We have a customer who packs mixed groceries with a small six-axis arm, and hard grippers crush the bread while suction drops the tins. I want a two-finger soft gripper with a sense of touch. We'd build it to order for single customers, about two a year, so keep parts and shop time under €3,000 each. It has to lift 0.5 kg while the arm accelerates upward at 3 m/s², and take items 20 to 110 mm wide and up to 100 mm tall. Each side should travel 60 mm, push on a firm item with 16 N, and go from open to shut within 1.5 s. The camera can be 5 mm out, and that error alone mustn't put more than 2 N on a soft item. I'd like each fingertip to feel a 2 N touch at three places across its width, read at least 200 times a second.

It bolts to an ISO 9409-1-50-4-M6 flange: four M6 on a 50 mm circle, 31.5 mm pilot, 6 mm pin. Keep it under 2.5 kg, and no more than 260 mm from flange face to fingertip, because the arm has to clear the crate. The cell gives us 12 V and 55 W at the wrist and no compressed air. The arm's stop contact must cut power to the motors.

It works in a dry room on packed goods, nothing wet and no open food. The soft parts will wear, so the customer must be able to change them with hex keys while the gripper stays on the arm.

## Design

**What a bag of shopping asks for**

Lifting 0.5 kg at 3 m/s² takes 0.5 × (9.81 + 3) = 6.4 N of friction. With two rubbery pads and an assumed friction of 0.8, each pad must press with 4 N. The camera error asks for the opposite: 2 N over 5 mm allows no more than 0.4 N/mm at the fingertip. So the finger must be soft when it arrives and must tighten afterwards. The 16 N push is a separate case, for firm items high up between the fingers.

**A finger that curls without air**

Air-filled fingers would be soft enough, but the cell has no air, and a pump would cost mass and power. A jointed metal finger would need springs to get below 0.4 N/mm. I choose tubes cut into a lattice of helical bands. Twisting such a tube lengthens it, and a line of uncut links keeps one side short, so it curls.

One tube alone would turn its fingertip round. Each finger therefore has a right-handed and a left-handed tube, turned in opposite directions and joined by one pad. The tubes are 25.6 mm across with a 1.5 mm wall, on axes 30 mm apart, which leaves 4.4 mm between them. I estimate 70° of curl for 90° of twist, and 0.18 N/mm at the pad when untwisted; both need testing.

The tubes are printed with a 12° outward bow, about what a soup tin would give them. It also leaves 11 mm between the pads when the jaws are shut. With straight tubes the pads would collide before the jaws reached their stop.

**Moving the fingers 60 mm a side**

The price and the wiring favour one type of bus servo throughout, with reducer, encoder and driver inside. It turns at 55 rpm without load. On a screw of 8 mm lead that gives 7 mm/s, or 8 s for the stroke. A 12-tooth XL pulley has a pitch radius of 9.7 mm and gives 56 mm/s, so 60 mm takes 1.1 s. The two carriages grip opposite runs of one belt and so move in opposition.

Pushing with 16 N on both sides takes 32 N × 9.7 mm = 0.31 N m, against the 0.5 N m that I allow steadily. The servo's limit is set to 0.6 N m, which pulls the belt with 62 N. The steel-corded belt bears about 150 N and each toothed clamp about 110 N.

The belt runs about 87 mm above the finger roots, so every push tips the carriage. A plain bush 40 mm long, at a friction of 0.2, would lose 2 × 0.2 × 87 / 40 = 0.87 of the push. I use ball carriages on a size 15 rail. Rail and carriages weigh 0.73 kg, and a second set would break the 2.5 kg limit, so there is one rail, 250 mm long.

**Getting belt force into the carriage**

A cranked bracket of 4 mm 5052 aluminium reaches from under each carriage up to the belt. If one jaw takes all 62 N, the 10 × 4 mm strip at the bend is twisted by 62 × 52 = 3,200 N mm. That is about 79 MPa in shear, equal to about 136 MPa in tension, with a smaller bending share on top. The sheet yields near 190 MPa; fatigue at the bend is still to be worked out.

The belt is tensioned by drawing the drive shaft out with 40 N while servo and lower bearing slide in slots. The belt lies 24.4 mm up a 34.3 mm span, so the servo's horn carries 71% of that, 28.5 N against a rating of 30 N. More tension is not available.

**Twisting two tubes from one servo**

A 23-tooth gear on the servo drives one of two meshing 20-tooth gears, module 1.5, whose 30 mm pitch diameter equals the tube spacing. The tubes get 0.5 × 20 / 23 = 0.43 N m. I estimate 0.41 N m for full twist, so the margin is thin and must be measured.

The servo hangs beside the tubes. Stacked between gearbox and carriage it would add 32.5 mm and bring the height to 261 mm, before its plug has any room.

The gearbox is five flat layers, 84 × 68 × 25 mm. At two a year and this price, a milled housing loses to laser-cut sheet. Acrylic serves for the floor, the two bearing plates and the spacer. The lid is acetal, because it holds threads. At the inner stop it meets the other lid, and the acrylic edges, which are flush with it, share the knock. Acrylic chips, so those edges must be set back. Metal sleeves in the lid take the clamping of the carriage screws. Sheet thickness varies, so each tube shaft leaves its upper bearing 1.3 mm of float.

**Feeling a touch**

Each pad is one print in elastomeric polyurethane with seven hollow cells on its face. The three in the middle row, 20 mm apart, are sealed. Buried channels and thin silicone tubes link them to pressure transducers on the gearbox lid, so no electronics bend with the finger. I expect only about 0.6 kPa from a 2 N touch on a 16 kPa transducer. That is why 24-bit converters on the wrist board read them.

**Frame and wrist**

Two nylon beams, 8 mm thick and 24 mm apart on three brass posts, hold each loose pulley's shaft at both ends. The rail hangs under the lower beam. An aluminium puck bolts to the arm's flange, a printed cup slips over it, and three radial screws and the flange pin hold the cup.

**Making two a year**

No part justifies a mould. The beams and gears are sintered in PA12, with the bearing seats bored afterwards. The cup, bearing carrier and root collars are printed in PETG, with their fits cut to size. Shafts are turned from stainless 303. The tubes are printed in flexible polyurethane resin, and every slit must be washed open before baking. Rail, servos, pulleys, belt, bearings, switches and transducers are bought.

**Wires and the stop**

Three cords go up the arm: supply, stop and controller. The stop contact sits in the servos' 12 V feed, and the sensors stay live. Wires to the carriages hang in loops that follow the travel, and each air tube loops from pad to lid.

**Assembly and service**

Lower bearings, shafts, rail and posts go onto the lower beam first, then the carriages. The belt goes on with the left idler still out, since it can't pass the pulley flanges otherwise. The upper beam drops over the shafts, and the jaw servo follows. Each finger unit is built on its own and lifted to its lid, where the threads hold the front screws before any nut goes on. The pad comes off with two screws, and each tube then with one at its root. Gluing air tubes into a new pad on the arm would take more than hex keys. Each spare pad therefore comes with its nuts in place and its three air tubes glued in, cut to length for its side. The customer only pushes their free ends onto the transducers' barbs.

**Against the brief**

- 0.5 kg at 3 m/s²: to be tested. I estimate 5 N a pad, which holds 2 × 0.8 × 5 = 8 N against 6.4 N.
- Items 20 to 110 mm wide: met; the untwisted pads stand 11 to 131 mm apart.
- 100 mm tall: met; 112 mm from sole to the screw heads under the gearbox.
- 60 mm a side: met; 26 + 34 mm between the stops. 16 N: met only against the tube roots; the soft tips pass on far less. Can the buyer accept that for firm items under about 86 mm tall, which don't reach the roots?
- 1.5 s: met by estimate; 1.1 s at the servo's no-load speed, and 60 / (56 × 0.8) = 1.3 s at 0.5 N m.
- 5 mm error under 2 N: to be tested; estimate 0.9 N at the pad. Missed for soft items over 86 mm tall: they meet the stiff roots after 3.6 mm, so the pads must stand further in.
- Three touch points at 2 N: to be tested. 200 readings a second: to be tested; 300 planned.
- 260 mm: met untwisted, at 228 mm. To be tested while the lattice lengthens and curls; I estimate under 240 mm. One air tube's loop hangs lower, to about 250 mm untwisted.
- 2.5 kg: met by estimate; the pieces add up to about 2.0 kg, which leaves 0.5 kg for the missing locks.
- Flange: met; four M6 on 50 mm, 31.5 mm pilot, 6 mm pin.
- 12 V, 55 W, no air: met; three stalled servos draw 3 × 1.4 × 12 = 50.4 W, and the boards under 1 W.
- Stop contact: met; it cuts all three servos' 12 V. Can the buyer's contact carry 4.2 A?
- Soft parts changed with hex keys: met; a pad's three air tubes are pushed on by hand.
- €3,000: not costed; parts and shop time have to be priced.

These weak spots stay open. The air tubes need slack, and the lowest loop hangs about 20 mm below the fingertips, so it can drag on the surface that an item stands on. The loops must be guided above the soles. The servos have no brake, so a stop slackens the grip and may drop the item. Before release, each finger's twist must be held mechanically when the power is cut, and that need is missed. Still to be worked out is a spring-applied lock for each gearbox. It must hold 0.41 N m at the tube gears and let go by hand after a stop, and the two locks together may draw no more than the 55 - 50.4 - 1 = 3.6 W that are left. The model doesn't have this lock. Whether the idle jaw servo holds against the pads' push has to be tested. At full twist the worst slit ends reach an estimated 6.5% strain where the resin yields at 7%, and tube life is unknown. Rounder slit ends or less twist must widen that margin, and cycling must show the life. At the torque limit the jaw servo's horn sees 0.71 × 62 = 44 N, above its 30 N rating. That servo's limit must drop to 0.4 N m, which puts 29 N on the horn. Apart from the carriages' own wipers and the shielded bearings, nothing is sealed against dust. The dry room asks for no water seal.

design.py (build123d, millimetres) builds the pieces and their assembly, and ends with product, the parts list, where each made piece names the folder of its shop programs. Its other words: bodies: what moves as one, the first standing still; joins: how the copies of a body hold; joints: a tree, each at 0 in the pose drawn; stops: copies that meet at the end of a range; couples: gears, screws, belts and cables; followers: pushed along until they touch; cables: drawn only; order: each copy with the way it comes from, and how far; show: about six seconds of the product at work; stands: false if it is held, hung or bolted down; mounted: what a wall, door or bench holds; bends: pressed aside as the other moves; part_of: the larger machine; yearly: how many are made in a year; spec: the ratings, loads, sizes and flows of such a product; drives: what moves each axis; tools: tool points with their payload. Part 1 of 3:

FILE: design.py
"""Soft tactile gripper: two auxetic-tube fingers with air-cell pads, on a belt-driven parallel jaw."""
import math
from functools import cache

from build123d import *
from build123d.topology import SkipClean


# Standard fasteners: head diameter, head height, hexagon key
CAP_HEAD = {2: (3.8, 2, 1.5), 2.5: (4.5, 2.5, 2), 3: (5.5, 3, 2.5), 4: (7, 4, 3), 6: (10, 6, 5)}  # ISO 4762
SUNK_HEAD = {3: (6.72, 1.86, 2), 4: (8.96, 2.48, 2.5)}  # ISO 10642
BUTTON_HEAD = {3: (5.7, 1.65, 2), 4: (7.6, 2.2, 2.5)}  # ISO 7380
CLEAR = {2: 2.4, 2.5: 2.9, 3: 3.4, 4: 4.5, 6: 6.6}  # clearance holes
NUTS = {2: (4, 1.6), 3: (5.5, 2.4), 4: (7, 3.2)}  # ISO 4032: across flats, height
(NUT_AF, NUT_H), LOCK_NUT_H, NUT_PLAY, WASHER_T = NUTS[3], 4, 0.3, 0.5
INSERTS = {3: (4, 4), 4: (5, 6)}  # heat-set inserts: hole and length
(INSERT_D, INSERT_L), INSERT_SINK, INSERT_ROOM = INSERTS[3], 0.3, 1
SPACER_D, SPACER_BORE, SPACER_H = 6, 3.2, 15
LEAD_IN, SEAT_GRIP, JOURNAL_GRIP = 0.3, 0.03, 0.005  # chamfer on seats and shaft ends; grip on an outer ring, and in an inner ring (k5)
PUSH_FIT = 0.005  # play of a journal that is pushed into its inner ring (h5)
BEARINGS = {684: (4, 9, 4, 5.6), 695: (5, 13, 4, 7.6), 686: (6, 13, 5, 8.2)}  # bore, outside, width, inner ring

# Gearbox: origin in the middle of its inner bottom edge, x outward
BOX_L, BOX_W = 84, 68
BOX_X, BOX_Z = 26, 117  # that origin on the right finger
FLOOR_T, SEAT_T, ROOM_T, LID_T = 3, 5, 6, 6
ROOM_Z = FLOOR_T + SEAT_T
UPPER_SEAT_Z = ROOM_Z + ROOM_T
LID_Z = UPPER_SEAT_Z + SEAT_T
BOX_H = LID_Z + LID_T
BOX_EDGE = 5
BOX_HOLES = [(x, y) for x in (BOX_EDGE, BOX_L - BOX_EDGE) for y in (BOX_EDGE - BOX_W / 2, BOX_W / 2 - BOX_EDGE)]
DOWEL_D, DOWEL_L, DOWELS = 3, 20, [(BOX_EDGE, 0), (BOX_L - BOX_EDGE, 0)]
FLOOR_DOWEL_DEPTH, LID_DOWEL_DEPTH = 1.5, 4.5  # flat-bottomed holes, which shut the dowels in
DOWEL_HOLE, LID_DOWEL_HOLE = DOWEL_D + 0.03, DOWEL_D + 0.1  # the layers slip over them
LID_RECESS_D, LID_RECESS = 10, 1  # clear of the tube shafts and inner rings
TUBE_X, TUBE_PITCH = 22, 30
TUBE_AXES = [(TUBE_X, -TUBE_PITCH / 2), (TUBE_X, TUBE_PITCH / 2)]  # right-handed tube, left-handed tube
TUBE_SEAT_D = BEARINGS[686][1] - SEAT_GRIP
RING_RELIEF_D = 10  # clears a bearing's inner ring
MODULE, TUBE_TEETH, SERVO_TEETH, GEAR_W, BACKLASH = 1.5, 20, 23, 4.5, 0.2
GEAR_Z, GEAR_ROOM = ROOM_Z + 0.5, 0.75
TOOTH_PHASE = 90 / TUBE_TEETH  # a quarter pitch off the hexagon, so that two equal gears mesh
MESH_ANGLE, MESH_DISTANCE = -5, MODULE * (TUBE_TEETH + SERVO_TEETH) / 2
HORN_AXIS = (TUBE_X + MESH_DISTANCE * math.cos(math.radians(MESH_ANGLE)), TUBE_PITCH / 2 + MESH_DISTANCE * math.sin(math.radians(MESH_ANGLE)))
HORN_PHASE = 180 + MESH_ANGLE + (MESH_ANGLE + TOOTH_PHASE) * TUBE_TEETH / SERVO_TEETH
SERVO_WINDOW_L, SERVO_WINDOW_W = 41, 58
HEX_AF, HEX_GRIP, HEX_LEAD_IN = 7, 0.08, 0.6  # hexagon bar, and the tube gear's grip on it
HEX_L, TUBE_SHAFT_TOP = ROOM_T - 1.3, LID_Z - 0.5  # the upper bearing floats on its journal, which takes up the sheets' tolerance
GEAR_HUB_D, GEAR_HUB_H = 10, GEAR_Z - ROOM_Z  # the hub under a tube gear is pressed flush with the hexagon's end
GEAR_RECESS_D, GEAR_RECESS = 14, 0.5  # in a tube gear's top; clears the upper bearing where the sheets are thin
TUBE_SHAFT_END, FLAT_DEPTH, FLAT_L, SHAFT_PLAY = -14, 0.5, 6, 0.02
WIDE_WASHER_D, WIDE_WASHER_T = 8, 0.8  # ISO 7093, under the finger servos' screws

# Bus servo, MX-28 size: origin on the output axis in the mounting face, long end toward -y
SERVO_W, SERVO_BODY_W, SERVO_NOSE, SERVO_TAIL, SERVO_BODY_TAIL = 35.6, 29, 12, 38.6, 33.6
SERVO_DEPTH, SERVO_FLANGE, SERVO_COVER = 31, 4, 1.5
SERVO_SIDE_HOLES = [(x, y) for y in (-8, -30) for x in (-15, 15)]
SERVO_END_HOLES = [(-8.5, -35.8), (8.5, -35.8)]
SERVO_SEAMS, SEAM_W = (6, 25), 0.4  # between the case's three shells, from the mounting face
SERVO_CASE_SCREWS = [(-9.5, 4.5), (9.5, 4.5), (-12.5, -26), (12.5, -26)]
SERVO_PORT = (8, -22)
HORN_D, HORN_H, HORN_PCD, HORN_PILOT_D, HORN_PILOT_H = 22, 3.5, 16, 8, 1.5
HORN_SEAT_D, HORN_SEAT_DEPTH = HORN_PILOT_D + 0.1, HORN_PILOT_H + 0.5  # what centres on the horn's boss
STALL_NM, STEADY_NM, SERVO_RPM = 2.5, 0.5, 55  # each servo's own torque limit is set to 0.6 N m

# Finger
TUBE_D, TUBE_WALL = 25.6, 1.5
COLLAR_H, COLLAR_GAP = 7.5, 0.5
CROSS_PIN_L, CROSS_PIN_HOLE, CROSS_PIN_SINK = 20, 3.2, 0.3  # the collar's set screw runs right through its shaft
SPIGOT_D, ROOT_SPIGOT_L, TIP_SPIGOT_L = 22.4, 19, 19
SPIGOT_BORE, SPIGOT_BORE_X = 12, -2.5  # the tip spigot's hollow lies off centre, and leaves a wall behind the nut
ROOT_L, LATTICE_L, TIP_L, LATTICE_MARGIN = 21, 58, 20, 2  # the lattice between its plain ends
BOW, BOW_L = 12, 30  # degrees by which the can bows a finger outward, over so much of its lattice; the tubes are printed with that bow
BOW_R = BOW_L / math.radians(BOW)
ROOT_SCREW, TIP_SCREW = 15, 14.5  # from the tube's ends
ROOT_HEAD_R = 13.1  # top of the countersunk root screw
TIP_NUT_X = 8.2  # outer wall of its slot
CELLS_ROUND, BAND_SLOPE, LINK_SLOPE = 6, 27, 20  # helical bands, and the links between them
SLIT_W, WEDGE_W, SLIT_EYE = 0.6, 1.5, 0.03  # along the tube: each slit is a hairline with round ends, and opens to a wedge on either side of its middle
SLIT_STEP, SLIT_HALF, WEDGE_AT, NECK_AT, SPINE_SPAN, SHORTEST_SLIT = 40, 60, 28, 22, 10, 12  # degrees round the tube
SPINE_FOOT, SPINE_LEAN = 150, 130  # the spine starts on the pad's side and winds so far round toward the root
TWIST, CURL, KNUCKLE_AT = 90, 70, 24  # degrees of root twist, the curl that they give, and its pivot's place in the lattice

# Sensor pad: origin between the tubes on top of the foot, x outward
FOOT_W, FOOT_T, FOOT_OUT, HEEL_R = 61, 6.5, 14.5, 5
PANEL_W, PANEL_H, PANEL_T, PANEL_BACK = 56, 33, 6, -14
PANEL_FACE = PANEL_BACK - PANEL_T
FLARE_FROM, FLARE_TO = 1, 8
SCALLOP_FROM, SCALLOP_R = 21, 16.5  # the panel's back flares away from each curling tube
CELL_AF, CELL_TOP_AF, CELL_BASE_AF, CELL_H, CELL_SKIN = 7, 8.6, 10.4, 4, 0.8
CELL_Z, CELL_DY, CELL_DZ, DRAIN_D = 18.5, 10, 6.2, 1.5
READ_CELLS = [(k * CELL_DY, CELL_Z) for k in (-2, 0, 2)]
SPARE_CELLS = [(a * CELL_DY, CELL_Z + b * CELL_DZ) for a in (-1, 1) for b in (-1, 1)]
CHANNEL, LANE_PITCH, LANE_COUNT, BLIND_LANE_TOP = 1.5, 3.5, 14, 8
LANES = [(k - (LANE_COUNT - 1) / 2) * LANE_PITCH for k in range(LANE_COUNT)]
READ_LANES = (1, 6, 12)
AIR_TUBE_D, PORT_D, PORT_DEPTH, BEAD_D, BEAD_L = 2, 2.1, 6, 4.4, 3  # a 2 x 1 tube slips into its port, and glue seals and holds it

# Guide, size 15 profile rail: origin in the rail's base
RAIL_L, RAIL_W, RAIL_WAIST, RAIL_PITCH, RAIL_HEAD, RAIL_SINK = 250, 15, 11, 60, 7.5, 5.3
RAIL_Y = 13
GUIDE_H, GUIDE_GAP, BLOCK_W, BLOCK_BODY_L, BLOCK_L, BLOCK_HOLES, BLOCK_TAP = 28, 4.3, 34, 39.4, 61.4, 26, 5
SEAL_T, CAP_DROP, SEAL_DROP = 2, 2.5, 5
CAP_SCREWS, CAP_TAP, GREASE_Z = [(-12, 10), (12, 10)], 4, 19  # y and z of the screws in each end cap, their depth in the block, and the grease port
STROKE = 60
OPEN, SHUT = STROKE - BOX_X, BOX_X  # travel of each carriage from where it stands
OPEN_FACE = RAIL_L / 2 + SEAL_T / 2  # where a block's outer seal stops, and presses its switch
BLOCK_X = OPEN_FACE - OPEN - BLOCK_L / 2
SLEEVE_D, SLEEVE_BORE, SLEEVE_L, SLEEVE_GRIP = 6, 4.2, 3.5, 0.05  # metal sleeves in the lid take the block screws' pull
SLEEVE_FLANGE_D, SLEEVE_FLANGE_T = 9, 0.8
LID_SINK_D, LID_SINK = SLEEVE_FLANGE_D + 0.5, LID_T - SLEEVE_L + SLEEVE_FLANGE_T
LID_POCKET_AT, LID_POCKET_L, LID_POCKET_W, LID_POCKET_DEPTH = (65, 8), 22, 18, 4  # its middle, length between end centres, width and depth

# Carriage bracket: origin under the block's middle, on the lid
BRACKET_T, BRACKET_R, BRACKET_HALF = 4, 6, 20
BRACKET_WINDOW_D = 20  # between the block's screws
BRACKET_Z = BOX_Z + BOX_H
LEG_X, LEG_W = 29.5, 10  # the leg rises at the block's outer end
ARM_Z, ARM_H, CRANK_R = 28.5, 8.5, 1  # the arm runs back over it
UPRIGHT_X, UPRIGHT_W, UPRIGHT_H = 5, 13, 56
UPRIGHT_Y = -21  # inner face
BEND_Y, BEND_RELIEF_D = UPRIGHT_Y + BRACKET_R, 8  # where the bend leaves the base, and the round relief beside it
UPRIGHT_HOLES = (33, 48)

# Beams: origin over the rail's middle, in the underside
BEAM_T, BEAM_GAP, BEAM_W = 8, 24, 14
LOWER_Z = BRACKET_Z + BRACKET_T + GUIDE_H
UPPER_Z = LOWER_Z + BEAM_T + BEAM_GAP
TOP_Z = UPPER_Z + BEAM_T
BOSS_R, BEAM_BLEND, NECK_BLEND = 12, 3, 8
DEEP_BOSS_D, DEEP_BOSS_H, HUB_WELL_D = 18, 14.5, 14.5  # under the end and drive pulleys; it rises round the hub, nearly to the flange
BEAM_LIP, UPPER_SEAT_DEPTH = 1, 4.5  # behind each lower bearing; the upper ones go in from above
SEAT_D, SEAT_DEPTH = BEARINGS[695][1] - SEAT_GRIP, BEAM_T - BEAM_LIP
POST_D, POST_PILOT_D, POST_PILOT_L, POST_PLAY = 10, 6, 2, 0.04  # the pilots line one beam up with the other
POSTS = [(-RAIL_PITCH / 2, 0), (RAIL_PITCH / 2, 0), (0, -24)]
RAIL_SCREWS, RAIL_NUT_SINK = [(-1.5 * RAIL_PITCH, 0), (1.5 * RAIL_PITCH, 0)], 1.8
END_BLOCK_FROM, END_BLOCK_TO, END_BLOCK_FRONT, END_BLOCK_BACK = 123, 135.5, -13, 3
TONGUE_W, TONGUE_SLOT = 13, 8
HORNS_END, HORNS_END_W, HORNS_ROOT, HORNS_ROOT_W, NOSE_R = -96, 32, -30, 46, 5  # the fork that carries the jaw servo
WINDOW_W, WINDOW_FROM, WINDOW_TO = 23, -82, -37
CENTRE_PAD_R, POST_PAD_R = 19, 9
TENSION = 3  # slot travel of the jaw servo and of the bearing under it
SERVO_WASHER_D = 6  # ISO 7089 M2.5: it bridges the slot under each of the jaw servo's screws
SERVO_SINK_D, SERVO_SINK = SERVO_WASHER_D + 0.4, 2.5  # heads and washers are sunk into the fork
IDLER_ASIDE, BELT_LIFT = 2.7, 2  # the last idler comes down so far off each run, with the slack belt pushed up on its pulleys
CARRIER_NOSE, CARRIER_BACK, CARRIER_T, CARRIER_HOLES = 7.5, 22.5, 5, (11, 18)  # from the drive's axis toward the rail
CARRIER_RELIEF_D = 7  # clears the inner ring
CARRIER_SEAT_D, CARRIER_SEAT_DEPTH = BEARINGS[684][1] - SEAT_GRIP, BEARINGS[684][2]

# Belt drive: XL pitch, 5/16 inch belt with steel cords
BELT_PITCH, BELT_W, BELT_BACK, BELT_LAND, BELT_TEETH = 5.08, 7.9, 0.776, 0.254, 122
TOOTH_H, TOOTH_TIP, TOOTH_ROOT = 1.27, 1.39, 2.57
PULLEY_TEETH, FLANGE_D, FLANGE_T, PULLEY_FACE, HUB_D, HUB_L, PULLEY_BORE = 12, 25.4, 1, 12, 12.7, 6.8, 6
PULLEY_L = HUB_L + 2 * FLANGE_T + PULLEY_FACE
PULLEY_Z = LOWER_Z + BEAM_T + 0.6
BELT_Z = PULLEY_Z + HUB_L + FLANGE_T + PULLEY_FACE / 2
PITCH_R = PULLEY_TEETH * BELT_PITCH / math.tau
BACK_R = PITCH_R - BELT_LAND + BELT_BACK  # the pitch line round an idler
END_X = 23 * BELT_PITCH
IDLER_X = PITCH_R + BACK_R
OMEGA_LEG = (BELT_TEETH * BELT_PITCH - 4 * END_X + 2 * IDLER_X - math.pi * (3 * PITCH_R + BACK_R)) / 2
DRIVE_Y = -IDLER_X - OMEGA_LEG
LOOSE_PULLEYS = [(END_X, 0), (-END_X, 0), (IDLER_X, -IDLER_X), (-IDLER_X, -IDLER_X)]
JAW_SERVO_HOLES = [(-x, DRIVE_Y + y) for x, y in SERVO_SIDE_HOLES[:2] + SERVO_END_HOLES]
END_FLOAT, SHOULDER_D = 0.3, 7  # a pulley stands on its shaft's shoulder
DRIVE_FLANGE_T, DRIVE_NECK_D, DRIVE_HUB_L = 3, 11, 6.5  # the hub on the horn slips over the drive shaft
DRIVE_PIN_D, DRIVE_PIN_L, DRIVE_PIN_GRIP, DOG_SLOT_W, DOG_SLOT_DEPTH = 2, 10, 0.02, 2.1, 3  # and its slot takes the shaft's cross pin
DRIVE_FLOAT = 0.5  # of the drive shaft, between its bearing and the horn's boss
CENTRE_DEPTH = 1.2  # centre hole in a shaft's end
CENTRE_R = CENTRE_DEPTH * math.tan(math.radians(30))

# Belt clamp, in the bracket's coordinates: the toothed cap rocks on a pin, and one screw draws it onto the belt and the jaw
JAW_X, JAW_W, JAW_FOOT, JAW_FACE = UPRIGHT_X, 9, 29, -10.5
WING_IN, WING_OUT, WING_TIP = -7, 13, 0.5  # the jaw's head backs the belt and passes between the pulleys' flanges
GRIP_H, GRIP_GAP, COMB_X, RIBS = 8.3, 0.9, -1.6, 6  # the belt's back, 1.03 thick, is squeezed into that gap
GROOVE_TOP, GROOVE_FLOOR, GROOVE_DEPTH, GROOVE_R = 2.8, 1.2, 1.7, 0.75  # XL tooth, 50 degrees
JAW_CAP_T, JAW_CAP_FOOT, JAW_CAP_HOLE = 4, 41, 3.1
JAW_PIN_D, JAW_PIN_L, JAW_PIN_Z, JAW_PIN_HOLE, CAP_PIN_DEPTH = 2.5, 8, 43.2, 2.55, 2.5
GRIP_X, GRIP_L, RIB_Y = BLOCK_X + COMB_X, RIBS * BELT_PITCH - GROOVE_FLOOR, JAW_FACE + GRIP_GAP
JAW_TOP, JAW_PIN_DEPTH = BELT_Z + GRIP_H / 2 - BRACKET_Z, JAW_PIN_L - GRIP_GAP - CAP_PIN_DEPTH

# End switch, 13 x 6 lever microswitch: origin between its holes
SWITCH_L, SWITCH_H, SWITCH_T, SWITCH_FOOT, SWITCH_PITCH = 12.8, 6.5, 5.8, 1.5, 6.5
LEVER_HINGE, LEVER_L, LEVER_W, LEVER_LIFT, PLUNGER_X = (-5.4, 5.3), 10.8, 3.2, 12.5, -1.5
SWITCH_PIN_PITCH, SWITCH_PIN_L = 5.08, 3.5
SWITCH_PRESSED = 6.2  # at the stop; it trips at 6.8, and the lever is bent to set that
SWITCH_NUT_SINK = 3.5
SWITCH_AT, SWITCH_POST_D, SWITCH_POST_H = (OPEN_FACE + SWITCH_PRESSED, -6), 4.6, 3  # two pillars bring its lever down to the block's seal
SWITCH_HOLES = [(s * SWITCH_AT[0], SWITCH_AT[1] + k * SWITCH_PITCH / 2) for s in (1, -1) for k in (1, -1)]
STOP_X, STOP_W, STOP_H = BLOCK_X + OPEN + JAW_X + JAW_W / 2, 10, 6  # the left clamp's cap meets a lug behind the boss, and the belt stops both jaws

# Wrist: the puck has the arm's ISO 9409-1-50-4-M6 face
PUCK_D, PUCK_H, PILOT_D, PILOT_H, FLANGE_PCD, FLANGE_PIN_D = 63, 12, 31.5, 4, 50, 6
PUCK_BORE, PUCK_RECESS_D, PUCK_RECESS, PUCK_CHAMFER = 26, 36, 9, 0.5
PUCK_SINK_D, PUCK_SINK, FLANGE_PIN_SEAT_D = 11, 6.5, FLANGE_PIN_D - 0.02
FLANGE_PIN_L, FLANGE_PIN_PROUD, CUP_PIN_HOLE = 20, 5, FLANGE_PIN_D + 0.03  # one pin clocks the puck on the arm and the cup on the puck
CUP_D, CUP_H, CUP_FLOOR, CUP_PLAY, RIM_D, RIM_H, RIM_CHAMFER = 72, 15, 4, 0.05, 82, 8, 4
CUP_HOLES = [(-21, 0), (21, 0), (-9, -16), (9, -16), (0, 14)]
LOCK_ANGLES, LOCK_H, LOCK_SEAT, LOCK_NOTCH, LOCK_HOLE = (0, 90, 180), 4, 35, 9, 4.1
CORD_D, CORD_R, CORD_ANGLES, CORD_NOTCH_D, CORD_GATE = 3.2, 38, (108, 125, 65), 3.4, 2.6  # the robot's three cords snap into the rim
TIE_W, TIE_T, TIE_HEAD = 2.5, 1, 4.5  # a tie on each, under the rim, takes its pull

# Boards: origin in the middle of the underside
BOARD_T = 1.6
SENSOR_BOARD_L, SENSOR_BOARD_W, SENSOR_BOARD_Y = 83, 23, -24.5
SENSOR_BOARD_Z = BOX_Z + BOX_H
SENSOR_BOARD_HOLES = [(x - BOX_L / 2, y - SENSOR_BOARD_Y) for x, y in BOX_HOLES if y < 0]
TRANSDUCERS = [(x, 0) for x in (-16, 0, 16)]
TRANSDUCER_L, TRANSDUCER_W, TRANSDUCER_H, BARB_L, BARB_PITCH, BARB_Z = 12.7, 10.2, 7, 5, 4.8, 4
SENSOR_SOCKET = (32.5, 7.5)
TAIL_WINDOWS = [((0, 0), 43, 10), (SENSOR_SOCKET, 13, 5)]  # in the lid, for the solder tails
TAPE_W, TAPE_T, TAPE_LAP = 11, 0.2, 2
WRIST_BOARD_L, WRIST_BOARD_W = 56, 40  # the hub at the back, as it takes every lead
WRIST_BOARD_HOLES, WRIST_BOARD_DEPTH = [(-22, 0), (22, 0)], 11  # into the lower beam's rear edge
# Plug families: ways, pitch, socket length, width and height
PLUGS = {"Switch": (2, 2.5, 7.4, 5.8, 7), "Bus": (3, 2.5, 9.9, 4.9, 6), "Sensor": (5, 2.5, 14.9, 5.8, 7), "Link": (6, 2.5, 17.4, 5.8, 7),
         "Power": (2, 5, 10.2, 5.2, 10.7), "Stop": (2, 3.96, 7.9, 8.5, 9)}  # supply and stop loop can't be swapped
SOCKET_WALL, SOCKET_FLOOR, PLUG_PROUD, PLUG_GRIP = 0.8, 2, 2.8, 0.04
PIN_HOLES = {"Power": 2.7, "Stop": 1.7}
WRIST_SOCKETS = {
    "supply": ("Power", -2.5, 13.5), "stop": ("Stop", -22, 13.5), "controller": ("Link", 17, 15.5),
    "jaw servo": ("Bus", -12, -15.5), "right servo": ("Bus", -12, 1.5), "left servo": ("Bus", -12, -7),
    "left switch": ("Switch", -23, -13.5), "right switch": ("Switch", 23, -7.5),
    "left pad": ("Sensor", 2, -15), "right pad": ("Sensor", 19, -15),
}

WIRE_D, LEAD_D = 1.4, 2.6
CLIP_L, CLIP_T, CLIP_X = 10, 1, BOX_X + 59  # holds a finger servo's lead to the back of its gearbox

CAN_D, CAN_H, CAN_SEAM, CAN_AT = 65.8, 98, 2.5, (0, 22, 0)
CAN_AWAY, GRASP_JAW, GRASP_TWIST = 80, 6, 13
PINCH_TWIST = 58

UP = (Align.CENTER, Align.CENTER, Align.MIN)
DOWN = (Align.CENTER, Align.CENTER, Align.MAX)


def radial(angle, r, z):
    """A place at radius r whose own z points outward."""
    return Rot(0, 0, angle) * Pos(r, 0, z) * Rot(0, 90, 0)


def rim_edges(part, level):
    """The round edges at the lowest (0) or highest (-1) level."""
    return part.edges().filter_by(GeomType.CIRCLE).group_by(Axis.Z)[level]


# ---------------------------------------------------------------- frame

def round_edges(part, d, z):
    """The whole circles of diameter d at height z."""
    return [e for e in part.edges().filter_by(GeomType.CIRCLE) if e.is_closed and abs(2 * e.radius - d) + abs(e.arc_center.Z - z) < 0.001]


CARRIER_INSERTS = [Pos(0, DRIVE_Y + y) * Rot(180, 0, 0) for y in CARRIER_HOLES]
BOARD_INSERTS = [Pos(x, 0) * radial(90, BEAM_W / 2, BEAM_T / 2) for x, _ in WRIST_BOARD_HOLES]


def make_lower_beam():
    block = [(END_X, -BEAM_W / 2), (END_BLOCK_FROM, -BEAM_W / 2), (END_BLOCK_FROM, END_BLOCK_FRONT), (END_BLOCK_TO, END_BLOCK_FRONT),
             (END_BLOCK_TO, END_BLOCK_BACK), (END_X, BEAM_W / 2)]
    with BuildPart() as beam:
        with BuildSketch() as outline:
            Polygon(*block, align=None)
            fillet(outline.vertices().group_by(Axis.X)[-1], 1)
            mirror(about=Plane.YZ)
            Rectangle(2 * END_X, BEAM_W)
            with Locations(*LOOSE_PULLEYS[2:]):
                Circle(BOSS_R)
            Rectangle(2 * IDLER_X + BOSS_R, IDLER_X + BOSS_R / 2, align=(Align.CENTER, Align.MAX))
            Rectangle(TONGUE_W, -DRIVE_Y, align=(Align.CENTER, Align.MAX))
        extrude(amount=BEAM_T, dir=(0, 0, 1))
        with BuildSketch():  # deep bosses
            with Locations(*LOOSE_PULLEYS[:2]):
                Circle(DEEP_BOSS_D / 2)
            with Locations((0, DRIVE_Y)):
                SlotCenterToCenter(TENSION, DEEP_BOSS_D, rotation=90)
        extrude(amount=DEEP_BOSS_H)
        with Locations((-STOP_X, 0, 0)):
            Box(STOP_W, DEEP_BOSS_D / 2, BEAM_T + STOP_H, align=(Align.MAX, Align.MIN, Align.MIN))
        with Locations(*SWITCH_HOLES):
            Cylinder(SWITCH_POST_D / 2, SWITCH_POST_H, align=DOWN)
            Hole(CLEAR[2] / 2)
        with BuildSketch(Plane.XY.offset(BEAM_T)):  # wells for the pulleys' hubs
            with Locations(*LOOSE_PULLEYS[:2]):
                Circle(HUB_WELL_D / 2)
            with Locations((0, DRIVE_Y)):
                SlotCenterToCenter(TENSION, HUB_WELL_D, rotation=90)
        extrude(amount=DEEP_BOSS_H, mode=Mode.SUBTRACT)
        with BuildSketch():
            with Locations((0, DRIVE_Y)):
                SlotCenterToCenter(TENSION, TONGUE_SLOT, rotation=90)
        extrude(amount=BEAM_T, mode=Mode.SUBTRACT)
        for places, d, depth in ((RAIL_SCREWS, 4, RAIL_NUT_SINK), (SWITCH_HOLES, 2, SWITCH_NUT_SINK)):  # nut pockets
            with BuildSketch(Plane.XY.offset(BEAM_T)):
                with Locations(*places):
                    RegularPolygon((NUTS[d][0] + NUT_PLAY) / 2, 6, major_radius=False, rotation=30)
            extrude(amount=-depth, mode=Mode.SUBTRACT)
        with Locations(Plane.XY.offset(BEAM_T)):
            with Locations(*LOOSE_PULLEYS):
                CounterBoreHole(RING_RELIEF_D / 2, SEAT_D / 2, SEAT_DEPTH)
            with Locations(*POSTS):
                CounterBoreHole(CLEAR[4] / 2, POST_PILOT_D / 2, POST_PILOT_L + 1)
            with Locations(*RAIL_SCREWS):
                Hole(CLEAR[4] / 2)
        for places, depth in ((CARRIER_INSERTS, BEAM_T), (BOARD_INSERTS, WRIST_BOARD_DEPTH)):
            with Locations(*places):
                Cylinder(CLEAR[3] / 2, depth, align=DOWN, mode=Mode.SUBTRACT)
                Cylinder(INSERT_D / 2, INSERT_L + INSERT_ROOM, align=DOWN, mode=Mode.SUBTRACT)
        chamfer(round_edges(beam, SEAT_D, BEAM_T), LEAD_IN)
    return beam.part


def make_upper_beam():
    neck_x = END_X - math.sqrt(BOSS_R ** 2 - (BEAM_W / 2) ** 2)
    sink_x, sink_y = JAW_SERVO_HOLES[0]
    with BuildPart() as beam:
        with BuildSketch() as outline:
            Rectangle(2 * END_X, BEAM_W)
            Circle(CENTRE_PAD_R)
            with Locations(*LOOSE_PULLEYS):
                Circle(BOSS_R)
            with Locations(*POSTS[:2]):
                Circle(POST_PAD_R)
            Polygon((-HORNS_END_W / 2, HORNS_END), (HORNS_END_W / 2, HORNS_END), (HORNS_ROOT_W / 2, HORNS_ROOT),
                    (HORNS_ROOT_W / 2, 0), (-HORNS_ROOT_W / 2, 0), (-HORNS_ROOT_W / 2, HORNS_ROOT), align=None)
            fillet(outline.vertices().group_by(Axis.Y)[0], NOSE_R)
            fillet([outline.vertices().sort_by_distance((i * neck_x, j * BEAM_W / 2, 0))[0] for i in (1, -1) for j in (1, -1)], NECK_BLEND)
            with Locations((0, (WINDOW_FROM + WINDOW_TO) / 2)):
                RectangleRounded(WINDOW_W, WINDOW_TO - WINDOW_FROM, BEAM_BLEND, mode=Mode.SUBTRACT)
        extrude(amount=BEAM_T, dir=(0, 0, 1))
        for width, depth in ((CLEAR[2.5], BEAM_T), (SERVO_SINK_D, SERVO_SINK)):
            with BuildSketch():
                with Locations(*JAW_SERVO_HOLES):
                    SlotCenterToCenter(TENSION, width, rotation=90)
            extrude(amount=depth, mode=Mode.SUBTRACT)
        with BuildSketch():  # the two sinks beside the window are open to it
            with Locations((0, sink_y)):
                Rectangle(2 * sink_x, TENSION + SERVO_SINK_D)
        extrude(amount=SERVO_SINK, mode=Mode.SUBTRACT)
        with Locations(Plane.XY.offset(BEAM_T)):
            with Locations(*LOOSE_PULLEYS):
                CounterBoreHole(RING_RELIEF_D / 2, SEAT_D / 2, UPPER_SEAT_DEPTH)
            with Locations(*POSTS):
                CounterSinkHole(POST_PILOT_D / 2, SUNK_HEAD[4][0] / 2, counter_sink_angle=90)
            with Locations(*CUP_HOLES):
                CounterBoreHole(CLEAR[4] / 2, INSERTS[4][0] / 2, INSERTS[4][1] + INSERT_ROOM)
        chamfer(round_edges(beam, SEAT_D, BEAM_T), LEAD_IN)
    return beam.part


def make_post():
    with BuildPart() as post:
        with Locations((0, 0, BEAM_GAP / 2)):
            Cylinder((POST_PILOT_D - POST_PLAY) / 2, BEAM_GAP + 2 * POST_PILOT_L)
            Cylinder(POST_D / 2, BEAM_GAP)
        chamfer(rim_edges(post, 0) + rim_edges(post, -1) + round_edges(post, POST_D, 0) + round_edges(post, POST_D, BEAM_GAP), LEAD_IN)
        Hole(4 / 2)
    return post.part


PULLEY_SHAFT_Z = LOWER_Z + BEAM_LIP
UPPER_BEARING_Z = TOP_Z - UPPER_SEAT_DEPTH
PULLEY_SHAFT_L = UPPER_BEARING_Z + BEARINGS[695][2] - PULLEY_SHAFT_Z
PULLEY_SEAT_Z = PULLEY_Z - PULLEY_SHAFT_Z
PULLEY_FLAT_Z = PULLEY_SEAT_Z + HUB_L / 2


def make_pulley_shaft():
    """The lower bearing is pressed on and locates it; the upper one slides on."""
    bore, _, width, _ = BEARINGS[695]
    with BuildPart() as shaft:
        Cylinder((bore - SHAFT_PLAY) / 2, PULLEY_SHAFT_L, align=UP)
        Cylinder((bore + JOURNAL_GRIP) / 2, width, align=UP)
        chamfer(rim_edges(shaft, 0) + rim_edges(shaft, -1), LEAD_IN)
        with Locations((0, 0, width)):
            Cylinder((PULLEY_BORE - SHAFT_PLAY) / 2, PULLEY_SHAFT_L - 2 * width - END_FLOAT, align=UP)
            Cylinder(SHOULDER_D / 2, PULLEY_SEAT_Z - width, align=UP)
        with Locations(radial(0, PULLEY_BORE / 2 - FLAT_DEPTH, PULLEY_FLAT_Z)):
            Box(FLAT_L, PULLEY_BORE, 1, align=UP, mode=Mode.SUBTRACT)
        with Locations((0, 0, PULLEY_SHAFT_L)):
            Cone(0, CENTRE_R, CENTRE_DEPTH, align=DOWN, mode=Mode.SUBTRACT)
    return shaft.part


DRIVE_SHAFT_Z = LOWER_Z - BEARINGS[684][2]
DRIVE_SHAFT_L = TOP_Z - HORN_H - HORN_PILOT_H - DRIVE_FLOAT - DRIVE_SHAFT_Z
DRIVE_SEAT_Z = PULLEY_Z - DRIVE_SHAFT_Z
DRIVE_FLAT_Z = DRIVE_SEAT_Z + HUB_L / 2
DRIVE_PIN_Z = TOP_Z - HORN_H - DRIVE_HUB_L + DOG_SLOT_DEPTH / 2 - DRIVE_SHAFT_Z


def make_drive_shaft():
    """It stands on its bearing, and the hub on the servo's horn carries its top."""
    bore, _, width, _ = BEARINGS[684]
    with BuildPart() as shaft:
        Cylinder((bore - SHAFT_PLAY) / 2, width, align=UP)
        with Locations((0, 0, width)):
            Cylinder((PULLEY_BORE - SHAFT_PLAY) / 2, DRIVE_SHAFT_L - width, align=UP)
            Cylinder(SHOULDER_D / 2, DRIVE_SEAT_Z - width, align=UP)
        chamfer(rim_edges(shaft, 0) + rim_edges(shaft, -1), LEAD_IN)
        with Locations((0, 0, DRIVE_SHAFT_L)):
            Cone(0, CENTRE_R, CENTRE_DEPTH, align=DOWN, mode=Mode.SUBTRACT)
        with Locations(radial(0, PULLEY_BORE / 2 - FLAT_DEPTH, DRIVE_FLAT_Z)):
            Box(FLAT_L, PULLEY_BORE, 1, align=UP, mode=Mode.SUBTRACT)
        with Locations(radial(0, 0, DRIVE_PIN_Z)):
            Hole((DRIVE_PIN_D - DRIVE_PIN_GRIP) / 2)
    return shaft.part


def make_drive_hub():
    """The origin lies in the horn's face."""
    with BuildPart() as hub:
        Cylinder(HORN_D / 2, DRIVE_FLANGE_T, align=UP)
        Cylinder(DRIVE_NECK_D / 2, DRIVE_HUB_L, align=UP)
        with Locations(Rot(180, 0, 0)):
            CounterBoreHole(PULLEY_BORE / 2, HORN_SEAT_D / 2, HORN_SEAT_DEPTH)
        chamfer(round_edges(hub, HORN_SEAT_D, 0) + round_edges(hub, PULLEY_BORE, DRIVE_HUB_L), LEAD_IN)
        with PolarLocations(HORN_PCD / 2, 4):
            Hole(CLEAR[2] / 2)
        with Locations((0, 0, DRIVE_HUB_L)):
            Box(HORN_D, DOG_SLOT_W, DOG_SLOT_DEPTH, align=DOWN, mode=Mode.SUBTRACT)
    return hub.part


def make_bearing_carrier():
    """The origin lies on the drive's axis, in the face under the tongue."""
    with BuildPart() as carrier:
        with BuildSketch() as plate:
            Rectangle(TONGUE_W, CARRIER_BACK, align=(Align.CENTER, Align.MIN))
            fillet(plate.vertices().group_by(Axis.Y)[-1], BEAM_BLEND)
            Circle(CARRIER_NOSE)
            with Locations(*[(0, y) for y in CARRIER_HOLES]):
                SlotCenterToCenter(TENSION, CLEAR[3], rotation=90, mode=Mode.SUBTRACT)
        extrude(amount=CARRIER_T, dir=(0, 0, -1))
        CounterBoreHole(CARRIER_RELIEF_D / 2, CARRIER_SEAT_D / 2, CARRIER_SEAT_DEPTH)
        chamfer(round_edges(carrier, CARRIER_SEAT_D, 0), LEAD_IN)
    return carrier.part


def make_wrist_cup():
    with BuildPart() as cup:
        Cylinder(RIM_D / 2, RIM_H, align=UP)
        chamfer(rim_edges(cup, -1), RIM_CHAMFER)
        with Locations((0, -CUP_D / 2, 0)):  # flat toward the jaw servo
            Box(RIM_D, RIM_D, RIM_H, align=(Align.CENTER, Align.MAX, Align.MIN), mode=Mode.SUBTRACT)
        Cylinder(CUP_D / 2, CUP_H, align=UP)
        with Locations((0, 0, CUP_H)):
            Hole((PUCK_D + CUP_PLAY) / 2, CUP_H - CUP_FLOOR)
        chamfer(rim_edges(cup, -1), 0.8)
        with Locations(*[(x, y, CUP_FLOOR) for x, y in CUP_HOLES]):
            CounterSinkHole(CLEAR[4] / 2, SUNK_HEAD[4][0] / 2, counter_sink_angle=90)
        with Locations((0, -FLANGE_PCD / 2, CUP_FLOOR)):
            CounterSinkHole(CUP_PIN_HOLE / 2, CUP_PIN_HOLE / 2 + LEAD_IN, CUP_FLOOR, 90)
        with Locations(*[radial(a, LOCK_SEAT, CUP_FLOOR + LOCK_H) for a in LOCK_ANGLES]):
            Cylinder(LOCK_HOLE / 2, LOCK_SEAT - PUCK_D / 2 + 1, align=DOWN, mode=Mode.SUBTRACT)
            with Locations((LOCK_NOTCH / 2, 0, 0)):
                Box(CUP_H, LOCK_NOTCH, RIM_D / 2 - LOCK_SEAT + 1, align=(Align.MAX, Align.CENTER, Align.MIN), mode=Mode.SUBTRACT)
        with Locations(*[Rot(0, 0, a) * Pos(CORD_R, 0) for a in CORD_ANGLES]):
            Cylinder(CORD_NOTCH_D / 2, RIM_H, align=UP, mode=Mode.SUBTRACT)
            Box(RIM_D / 2 - CORD_R, CORD_GATE, RIM_H, align=(Align.MIN, Align.CENTER, Align.MIN), mode=Mode.SUBTRACT)
    return cup.part


def make_wrist_puck():
    with BuildPart() as puck:
        Cylinder(PUCK_D / 2, PUCK_H, align=UP)
        Cylinder((PILOT_D - SHAFT_PLAY) / 2, PUCK_H + PILOT_H, align=UP)
        chamfer(rim_edges(puck, 0) + rim_edges(puck, -1) + round_edges(puck, PUCK_D, PUCK_H), PUCK_CHAMFER)
        with Locations(Rot(180, 0, 0)):
            CounterBoreHole(PUCK_BORE / 2, PUCK_RECESS_D / 2, PUCK_RECESS)
            with PolarLocations(FLANGE_PCD / 2, 4, 45):
                CounterBoreHole(CLEAR[6] / 2, PUCK_SINK_D / 2, PUCK_SINK)
        with Locations((0, -FLANGE_PCD / 2, PUCK_H)):
            Hole(FLANGE_PIN_SEAT_D / 2)
        with Locations(*[radial(a, PUCK_D / 2, LOCK_H) for a in LOCK_ANGLES]):
            Cylinder(4 / 2, PUCK_D / 2, align=DOWN, mode=Mode.SUBTRACT)
    return puck.part


# ---------------------------------------------------------------- carriage

def bracket_base():
    with BuildSketch() as base:
        Polygon((-BRACKET_HALF, -BLOCK_W / 2), (LEG_X - BEND_RELIEF_D, -BLOCK_W / 2), (LEG_X - BEND_RELIEF_D, BEND_Y), (LEG_X + LEG_W, BEND_Y),
                (LEG_X + LEG_W, BLOCK_W / 4), (BRACKET_HALF, BLOCK_W / 2), (-BRACKET_HALF, BLOCK_W / 2), align=None)
        Circle(BRACKET_WINDOW_D / 2, mode=Mode.SUBTRACT)
        with Locations((LEG_X - BEND_RELIEF_D / 2, BEND_Y)):
            Circle(BEND_RELIEF_D / 2, mode=Mode.SUBTRACT)
    return base.sketch


def bracket_crank():
    """Leg, arm and upright above the bend, seen across the belt: the bracket's x and z."""
    foot, left, right = BRACKET_R + BRACKET_T, UPRIGHT_X - UPRIGHT_W / 2, UPRIGHT_X + UPRIGHT_W / 2
    with BuildSketch() as crank:
        Polygon((LEG_X, foot), (LEG_X + LEG_W, foot), (LEG_X + LEG_W, ARM_Z + ARM_H), (right, ARM_Z + ARM_H), (right, UPRIGHT_H), (left, UPRIGHT_H),
                (left, ARM_Z), (LEG_X, ARM_Z), align=None)
        fillet([v for v in crank.vertices() if v.Y > foot], CRANK_R)
    return crank.sketch


def make_carriage_bracket():
    with BuildPart() as bracket:
        extrude(bracket_base(), amount=BRACKET_T, dir=(0, 0, 1))
        with BuildSketch(Plane.XZ.offset(-BEND_Y)):  # the bend
            with Locations((LEG_X, 0)):
                Rectangle(LEG_W, BRACKET_T, align=(Align.MIN, Align.MIN))
        revolve(axis=Axis((0, BEND_Y, BRACKET_R + BRACKET_T), (-1, 0, 0)), revolution_arc=90)
        with BuildSketch(Plane.XZ.offset(-UPRIGHT_Y)):
            add(bracket_crank())
        extrude(amount=BRACKET_T, dir=(0, -1, 0))
        with GridLocations(BLOCK_HOLES, BLOCK_HOLES, 2, 2):
            Cylinder(CLEAR[4] / 2, BRACKET_T, align=UP, mode=Mode.SUBTRACT)
        with Locations(*[Pos(JAW_X, UPRIGHT_Y - BRACKET_T, z) * Rot(90, 0, 0) for z in UPRIGHT_HOLES]):
            CounterSinkHole(CLEAR[3] / 2, SUNK_HEAD[3][0] / 2, BRACKET_T, 90)
    return bracket.part


def jaw_head():
    """The jaw's head in plan."""
    with BuildSketch() as head:
        Polygon((JAW_X - JAW_W / 2, UPRIGHT_Y), (JAW_X + JAW_W / 2, UPRIGHT_Y), (WING_OUT, JAW_FACE - WING_TIP), (WING_OUT, JAW_FACE),
                (WING_IN, JAW_FACE), (WING_IN, JAW_FACE - WING_TIP), align=None)
    return head.sketch


def make_belt_jaw():
    with BuildPart() as jaw:
        with BuildSketch(Plane.XY.offset(JAW_TOP)):
            add(jaw_head())
        extrude(amount=GRIP_H, dir=(0, 0, -1))
        with Locations((JAW_X, UPRIGHT_Y, JAW_FOOT)):
            Box(JAW_W, JAW_FACE - UPRIGHT_Y, JAW_TOP - JAW_FOOT, align=(Align.CENTER, Align.MIN, Align.MIN))
        for z, d, depth in ((UPRIGHT_HOLES[0], 3, None), (UPRIGHT_HOLES[1], JAW_CAP_HOLE, None), (JAW_PIN_Z, JAW_PIN_HOLE, JAW_PIN_DEPTH)):
            with Locations(Pos(JAW_X, JAW_FACE, z) * Rot(-90, 0, 0)):
                Hole(d / 2, depth)
    return jaw.part


def cap_outline():
    """Comb and stem, seen across the belt: the bracket's x and z."""
    with BuildSketch() as outline:
        with Locations((COMB_X, JAW_TOP)):
            Rectangle(GRIP_L, GRIP_H, align=(Align.CENTER, Align.MAX))
        with Locations((JAW_X, JAW_CAP_FOOT)):
            Rectangle(JAW_W, JAW_TOP - JAW_CAP_FOOT, align=(Align.CENTER, Align.MIN))
    return outline.sketch


def make_jaw_cap():
    with BuildPart() as cap:
        with BuildSketch(Plane.XZ.offset(-RIB_Y)):
            add(cap_outline())
        extrude(amount=JAW_CAP_T, dir=(0, 1, 0))
        with BuildSketch(Plane.XY.offset(JAW_TOP)) as grooves:
            with Locations((COMB_X, RIB_Y)), GridLocations(BELT_PITCH, 1, RIBS + 1, 1):
                Polygon((-GROOVE_TOP / 2, 0), (GROOVE_TOP / 2, 0), (GROOVE_FLOOR / 2, GROOVE_DEPTH), (-GROOVE_FLOOR / 2, GROOVE_DEPTH), align=None)
            fillet(grooves.vertices().group_by(Axis.Y)[-1].sort_by(Axis.X)[2:-2], GROOVE_R)
        extrude(amount=GRIP_H, dir=(0, 0, -1), mode=Mode.SUBTRACT)
        for z, d, depth in ((UPRIGHT_HOLES[1], 3, None), (JAW_PIN_Z, JAW_PIN_HOLE, CAP_PIN_DEPTH)):
            with Locations(Pos(JAW_X, RIB_Y, z) * Rot(90, 0, 0)):
                Hole(d / 2, depth)
    return cap.part


# ---------------------------------------------------------------- gearbox

def box_layer(hole=CLEAR[3]):
    """What all five layers share: outline and corner holes. Each is as thick as its sheet."""
    with BuildSketch() as layer:
        Rectangle(BOX_L, BOX_W, align=(Align.MIN, Align.CENTER))
        with Locations(*BOX_HOLES):
            Circle(hole / 2, mode=Mode.SUBTRACT)
    return layer.sketch


def make_floor_plate():
    with BuildPart() as plate:
        with BuildSketch():
            add(box_layer())
            with Locations(*TUBE_AXES):
                Circle(RING_RELIEF_D / 2, mode=Mode.SUBTRACT)
            with Locations(HORN_AXIS):
                Circle(HORN_D / 2 + 1, mode=Mode.SUBTRACT)
                with Locations(*SERVO_SIDE_HOLES):
                    Circle(CLEAR[2.5] / 2, mode=Mode.SUBTRACT)
        extrude(amount=FLOOR_T)
        with Locations(*[(x, y, FLOOR_T) for x, y in DOWELS]):
            Hole(DOWEL_D / 2, FLOOR_DOWEL_DEPTH)
        chamfer(round_edges(plate, DOWEL_D, FLOOR_T), LEAD_IN)
    return plate.part


def make_bearing_plate():
    with BuildPart() as plate:
        with BuildSketch():
            add(box_layer())
            with Locations(*TUBE_AXES):
                Circle(TUBE_SEAT_D / 2, mode=Mode.SUBTRACT)
            with Locations(*DOWELS):
                Circle(DOWEL_HOLE / 2, mode=Mode.SUBTRACT)
            with Locations((HORN_AXIS[0], 0)):
                RectangleRounded(SERVO_WINDOW_L, SERVO_WINDOW_W, 6, mode=Mode.SUBTRACT)
        extrude(amount=SEAT_T)
        chamfer(round_edges(plate, TUBE_SEAT_D, 0) + round_edges(plate, DOWEL_HOLE, 0), LEAD_IN)
    return plate.part


def make_gear_spacer():
    with BuildPart() as plate:
        with BuildSketch():
            add(box_layer())
            with Locations(*TUBE_AXES):
                Circle(MODULE * (TUBE_TEETH / 2 + 1) + GEAR_ROOM, mode=Mode.SUBTRACT)
            with Locations(HORN_AXIS):
                Circle(MODULE * (SERVO_TEETH / 2 + 1) + GEAR_ROOM, mode=Mode.SUBTRACT)
            with Locations((HORN_AXIS[0] - 4, -4)):
                RectangleRounded(SERVO_WINDOW_L + 8, SERVO_WINDOW_W - 8, 6, mode=Mode.SUBTRACT)
        extrude(amount=ROOM_T)
        with Locations(*DOWELS):
            Hole(DOWEL_HOLE / 2)
        chamfer(round_edges(plate, DOWEL_HOLE, 0), LEAD_IN)
    return plate.part


LID_HOLES = [(BLOCK_X - BOX_X + i * BLOCK_HOLES / 2, RAIL_Y + j * BLOCK_HOLES / 2) for i in (-1, 1) for j in (-1, 1)]  # of the right lid


def lid(hand):
    """The right (1) or left (-1) one. Its corner holes are tapped, so that the screws hold the finger before their nuts go on."""
    with BuildPart() as plate:
        with BuildSketch():
            add(box_layer(3))
            for (x, y), length, width in TAIL_WINDOWS:
                with Locations((BOX_L / 2 + hand * x, hand * (SENSOR_BOARD_Y + y))):
                    RectangleRounded(length, width, 2, mode=Mode.SUBTRACT)
        extrude(amount=LID_T)
        with BuildSketch():
            with Locations((LID_POCKET_AT[0], hand * LID_POCKET_AT[1])):
                SlotCenterToCenter(LID_POCKET_L, LID_POCKET_W, rotation=90)
        extrude(amount=LID_POCKET_DEPTH, mode=Mode.SUBTRACT)
        with Locations(*[Pos(x, hand * y) * Rot(180, 0, 0) for x, y in LID_HOLES]):
            CounterBoreHole(SLEEVE_D / 2, LID_SINK_D / 2, LID_SINK)
        with Locations(*TUBE_AXES):
            Hole(LID_RECESS_D / 2, LID_RECESS)
        with Locations(*DOWELS):
            Hole(LID_DOWEL_HOLE / 2, LID_DOWEL_DEPTH)
        chamfer(round_edges(plate, LID_DOWEL_HOLE, 0), LEAD_IN)
    return plate.part


def make_right_lid():
    return lid(1)


def make_left_lid():
    return lid(-1)


def make_lid_sleeve():
    with BuildPart() as sleeve:
        Cylinder((SLEEVE_D + SLEEVE_GRIP) / 2, SLEEVE_L, align=UP)
        chamfer(rim_edges(sleeve, -1), LEAD_IN)
        Cylinder(SLEEVE_FLANGE_D / 2, SLEEVE_FLANGE_T, align=UP)
        Hole(SLEEVE_BORE / 2)
    return sleeve.part


def gear_outline(teeth):
    """Involute teeth of 20 degrees, the first one on +x."""
    pitch_r = MODULE * teeth / 2
    base_r, tip_r, root_r = pitch_r * math.cos(math.radians(20)), pitch_r + MODULE, pitch_r - 1.25 * MODULE
    involute = lambda r: math.tan(a := math.acos(min(base_r / r, 1))) - a
    half = lambda r: (math.pi * MODULE / 2 - BACKLASH) / (2 * pitch_r) + involute(pitch_r) - involute(r)
    with BuildSketch() as outline:
        with BuildLine():
            for k in range(teeth):
                flank = lambda r, side, n=k: (r * math.cos(a := math.tau * n / teeth + side * half(r)), r * math.sin(a))
                Line(flank(root_r, -1), flank(base_r, -1))
                ThreePointArc(flank(base_r, -1), flank(pitch_r, -1), flank(tip_r, -1))
                RadiusArc(flank(tip_r, -1), flank(tip_r, 1), -tip_r)
                ThreePointArc(flank(tip_r, 1), flank(pitch_r, 1), flank(base_r, 1))
                Line(flank(base_r, 1), flank(root_r, 1))
                RadiusArc(flank(root_r, 1), flank(root_r, -1, k + 1), -root_r)
        make_face()
    return outline.sketch


def make_tube_gear():
    with BuildPart() as gear:
        extrude(gear_outline(TUBE_TEETH), amount=GEAR_W, dir=(0, 0, 1))
        Cylinder(GEAR_HUB_D / 2, GEAR_HUB_H, align=DOWN)
        with Locations((0, 0, GEAR_W)):
            Hole(GEAR_RECESS_D / 2, GEAR_RECESS)
        with BuildSketch():
            RegularPolygon((HEX_AF - HEX_GRIP) / 2, 6, major_radius=False, rotation=-TOOTH_PHASE)
        extrude(amount=ROOM_T, both=True, mode=Mode.SUBTRACT)
    return gear.part

SERVO_GEAR_HUB = GEAR_Z - HORN_H
SERVO_GEAR_H = SERVO_GEAR_HUB + GEAR_W
SERVO_GEAR_SINK_D, SERVO_GEAR_SINK = 4.4, 2.5  # the screws end inside the horn, clear of the servo's case


def make_servo_gear():
    with BuildPart() as gear:
        Cylinder(HORN_D / 2, SERVO_GEAR_HUB, align=UP)
        with BuildSketch(Plane.XY.offset(SERVO_GEAR_HUB)):
            add(gear_outline(SERVO_TEETH))
        extrude(amount=GEAR_W)
        Hole(HORN_SEAT_D / 2)
        chamfer(round_edges(gear, HORN_SEAT_D, 0), LEAD_IN)
        with Locations((0, 0, SERVO_GEAR_H)):
            with PolarLocations(HORN_PCD / 2, 4):
                CounterBoreHole(CLEAR[2] / 2, SERVO_GEAR_SINK_D / 2, SERVO_GEAR_SINK)
    return gear.part


SET_SCREW_Z = -COLLAR_GAP - COLLAR_H / 2


def hexagon_bar(length):
    """Both ends are chamfered, to find their hole."""
    corner_r = HEX_AF / math.sqrt(3)
    with BuildPart() as bar:
        Cylinder(corner_r + 0.1, length, align=UP)
        chamfer(bar.edges().filter_by(GeomType.CIRCLE), HEX_LEAD_IN + 0.1)
        with BuildSketch():
            RegularPolygon(HEX_AF / 2, 6, major_radius=False)
        extrude(amount=length, mode=Mode.INTERSECT)
    return bar.part


def make_tube_shaft():
    """z is the gearbox's."""
    bore = BEARINGS[686][0]
    with BuildPart() as shaft:
        with Locations((0, 0, TUBE_SHAFT_END)):
            Cylinder((bore - SHAFT_PLAY) / 2, FLOOR_T - TUBE_SHAFT_END, align=UP)
        with Locations((0, 0, FLOOR_T)):
            Cylinder((bore + JOURNAL_GRIP) / 2, SEAT_T, align=UP)
        with Locations((0, 0, ROOM_Z)):
            add(hexagon_bar(HEX_L))
            Cylinder((bore - PUSH_FIT) / 2, TUBE_SHAFT_TOP - ROOM_Z, align=UP)
        chamfer(rim_edges(shaft, 0) + rim_edges(shaft, -1), LEAD_IN)
        with Locations(radial(180, 0, SET_SCREW_Z)):
            Hole(3 / 2)
    return shaft.part


# ---------------------------------------------------------------- finger

ROOT_Z = -COLLAR_GAP - COLLAR_H  # the tubes' top, in the gearbox's coordinates


def make_root_collar():
    """The origin lies in the shoulder that the tube meets."""
    with BuildPart() as collar:
        Cylinder(TUBE_D / 2, COLLAR_H, align=UP)
        Cylinder(SPIGOT_D / 2, ROOT_SPIGOT_L, align=DOWN)
        chamfer(rim_edges(collar, 0), 1)
        chamfer(rim_edges(collar, -1), 0.4)
        Hole(BEARINGS[686][0] / 2)
        chamfer(round_edges(collar, BEARINGS[686][0], COLLAR_H), LEAD_IN)
        with Locations(radial(180, TUBE_D / 2, COLLAR_H / 2)):
            Hole(CROSS_PIN_HOLE / 2, CROSS_PIN_SINK + CROSS_PIN_L)
        with Locations(radial(180, SPIGOT_D / 2, -ROOT_SCREW)):
            CounterBoreHole(CLEAR[3] / 2, INSERT_D / 2, INSERT_SINK + INSERT_L + INSERT_ROOM, SPIGOT_D / 2)
    return collar.part


def along_tube(s):
    """The tube's section so far from its root: straight, then bowed outward, then straight again."""
    bowed = min(max(s - ROOT_L, 0), BOW_L)
    return Pos(BOW_R, 0, -ROOT_L) * Rot(0, -BOW * bowed / BOW_L, 0) * Pos(-BOW_R, 0, ROOT_L + bowed - s)


TIP = along_tube(ROOT_L + LATTICE_L + TIP_L)


def climb(slope):
    """The rise of a helix on the tube, for each degree round it."""
    return math.radians(TUBE_D / 2) * math.tan(math.radians(slope))


def slit(stations):
    """A loft through radial sections of the wall, each given as degrees round and the heights of its two edges in the lattice; both ends are round."""
    places = [along_tube(ROOT_L + LATTICE_L - (low + high) / 2) * radial(angle, TUBE_D / 2 - TUBE_WALL / 2, 0) for angle, low, high in stations]
    widths = [high - low for _, low, high in stations]
    with BuildPart() as cutter:
        for place, width in zip(places, widths):
            with BuildSketch(Plane(place * Rot(90, 0, 0))):
                Rectangle(width, 2.4 * TUBE_WALL)
        loft(ruled=True)
        for end, turn in ((0, 90), (-1, -90)):
            with Locations(places[end] * Rot(0, 0, turn)):
                Cylinder(widths[end] / 2 + SLIT_EYE, 2 * TUBE_WALL)
    return cutter.part


def slits():
    """Rows of slits between six right-handed bands; they stop at the plain ends and at the spine."""
    rise, tilt, lean, cutters = climb(BAND_SLOPE), climb(LINK_SLOPE), SPINE_LEAN / LATTICE_L, []
    corners = (-SLIT_HALF, -WEDGE_AT, -NECK_AT, NECK_AT, WEDGE_AT, SLIT_HALF)
    wedge = lambda a: (WEDGE_W - SLIT_W) * max(min((a - NECK_AT) / (WEDGE_AT - NECK_AT), (SLIT_HALF - a) / (SLIT_HALF - WEDGE_AT)), 0)
    for band in range(CELLS_ROUND):
        for row in range(round(LATTICE_L / (rise * SLIT_STEP)) + 1):
            height, middle = row * SLIT_STEP * rise, band * 360 / CELLS_ROUND + row * SLIT_STEP
            foot, head = max(-SLIT_HALF, -height / tilt), min(SLIT_HALF, (LATTICE_L - height) / tilt)
            spine = ((SPINE_FOOT - middle + lean * height + 180) % 360 - 180) / (1 - lean * tilt)
            for first, last in ((foot, min(head, spine - SPINE_SPAN / 2)), (max(foot, spine + SPINE_SPAN / 2), head)):
                if last - first > SHORTEST_SLIT:
                    angles = [first, *[a for a in corners if first + 4 < a < last - 4], last]
                    cutters.append(slit([(middle + a, height + tilt * a - SLIT_W / 2 - wedge(a), height + tilt * a + SLIT_W / 2 + wedge(-a)) for a in angles]))
    return cutters


@cache
def make_right_handed_tube():
    """The origin lies in the middle of the root end; the tube hangs down."""
    sections = [Plane(along_tube(ROOT_L - LATTICE_MARGIN + k * (LATTICE_L + 2 * LATTICE_MARGIN) / 8)) for k in range(9)]
    with BuildPart() as tube:
        for r, mode in ((TUBE_D / 2, Mode.ADD), (TUBE_D / 2 - TUBE_WALL, Mode.SUBTRACT)):
            for section in sections:
                with BuildSketch(section):
                    Circle(r)
            loft(mode=mode)
        for end, length, align in ((Pos(), ROOT_L, DOWN), (TIP, TIP_L, UP)):
            with Locations(end):
                Cylinder(TUBE_D / 2, length - LATTICE_MARGIN, align=align)
                Cylinder(TUBE_D / 2 - TUBE_WALL, length - LATTICE_MARGIN, align=align, mode=Mode.SUBTRACT)
        with Locations(*[end * radial(a, 0, z) for end, z in ((Pos(), -ROOT_SCREW), (TIP, TIP_SCREW)) for a in (0, 90)]):
            Cylinder(CLEAR[3] / 2, 2 * TUBE_D, mode=Mode.SUBTRACT)
        with Locations(radial(180, ROOT_HEAD_R, -ROOT_SCREW)):
            CounterSinkHole(CLEAR[3] / 2, SUNK_HEAD[3][0] / 2, TUBE_D / 2, 90)
        with SkipClean():
            add(slits(), clean=False, mode=Mode.SUBTRACT)
    return tube.part


def make_left_handed_tube():
    return mirror(make_right_handed_tube(), about=Plane.XZ)


def channel_paths():
    """Each lane's way up the panel as (y, z) corners; the meanders even out the lengths."""
    start, turn = -FOOT_T / 2, LANE_PITCH
    paths = [[(y, start), (y, BLIND_LANE_TOP)] for y in LANES]
    for side, (outer, upper, lower) in ((-1, (1, 3, 5)), (1, (12, 10, 8))):
        y, edge = side * 2 * CELL_DY, side * (2 * CELL_DY + turn)
        paths[outer][1:] = [(LANES[outer], CELL_Z - turn), (edge, CELL_Z - turn), (edge, CELL_Z + turn), (y, CELL_Z + turn), (y, CELL_Z)]
        y = side * CELL_DY
        paths[upper][1:] = [(LANES[upper], CELL_Z + CELL_DZ), (y, CELL_Z + CELL_DZ)]
        paths[lower][1:] = [(LANES[lower], CELL_Z), (LANES[lower] + side * turn, CELL_Z), (LANES[lower] + side * turn, CELL_Z - CELL_DZ)]
    left, right, rung = LANES[6], LANES[7], (CELL_Z - BLIND_LANE_TOP) / 4
    paths[6][1:] = [(y, CELL_Z - k * rung) for y, k in ((left, 3), (right, 3), (right, 2), (left, 2), (left, 1), (right, 1), (right, 0), (0, 0))]
    return paths
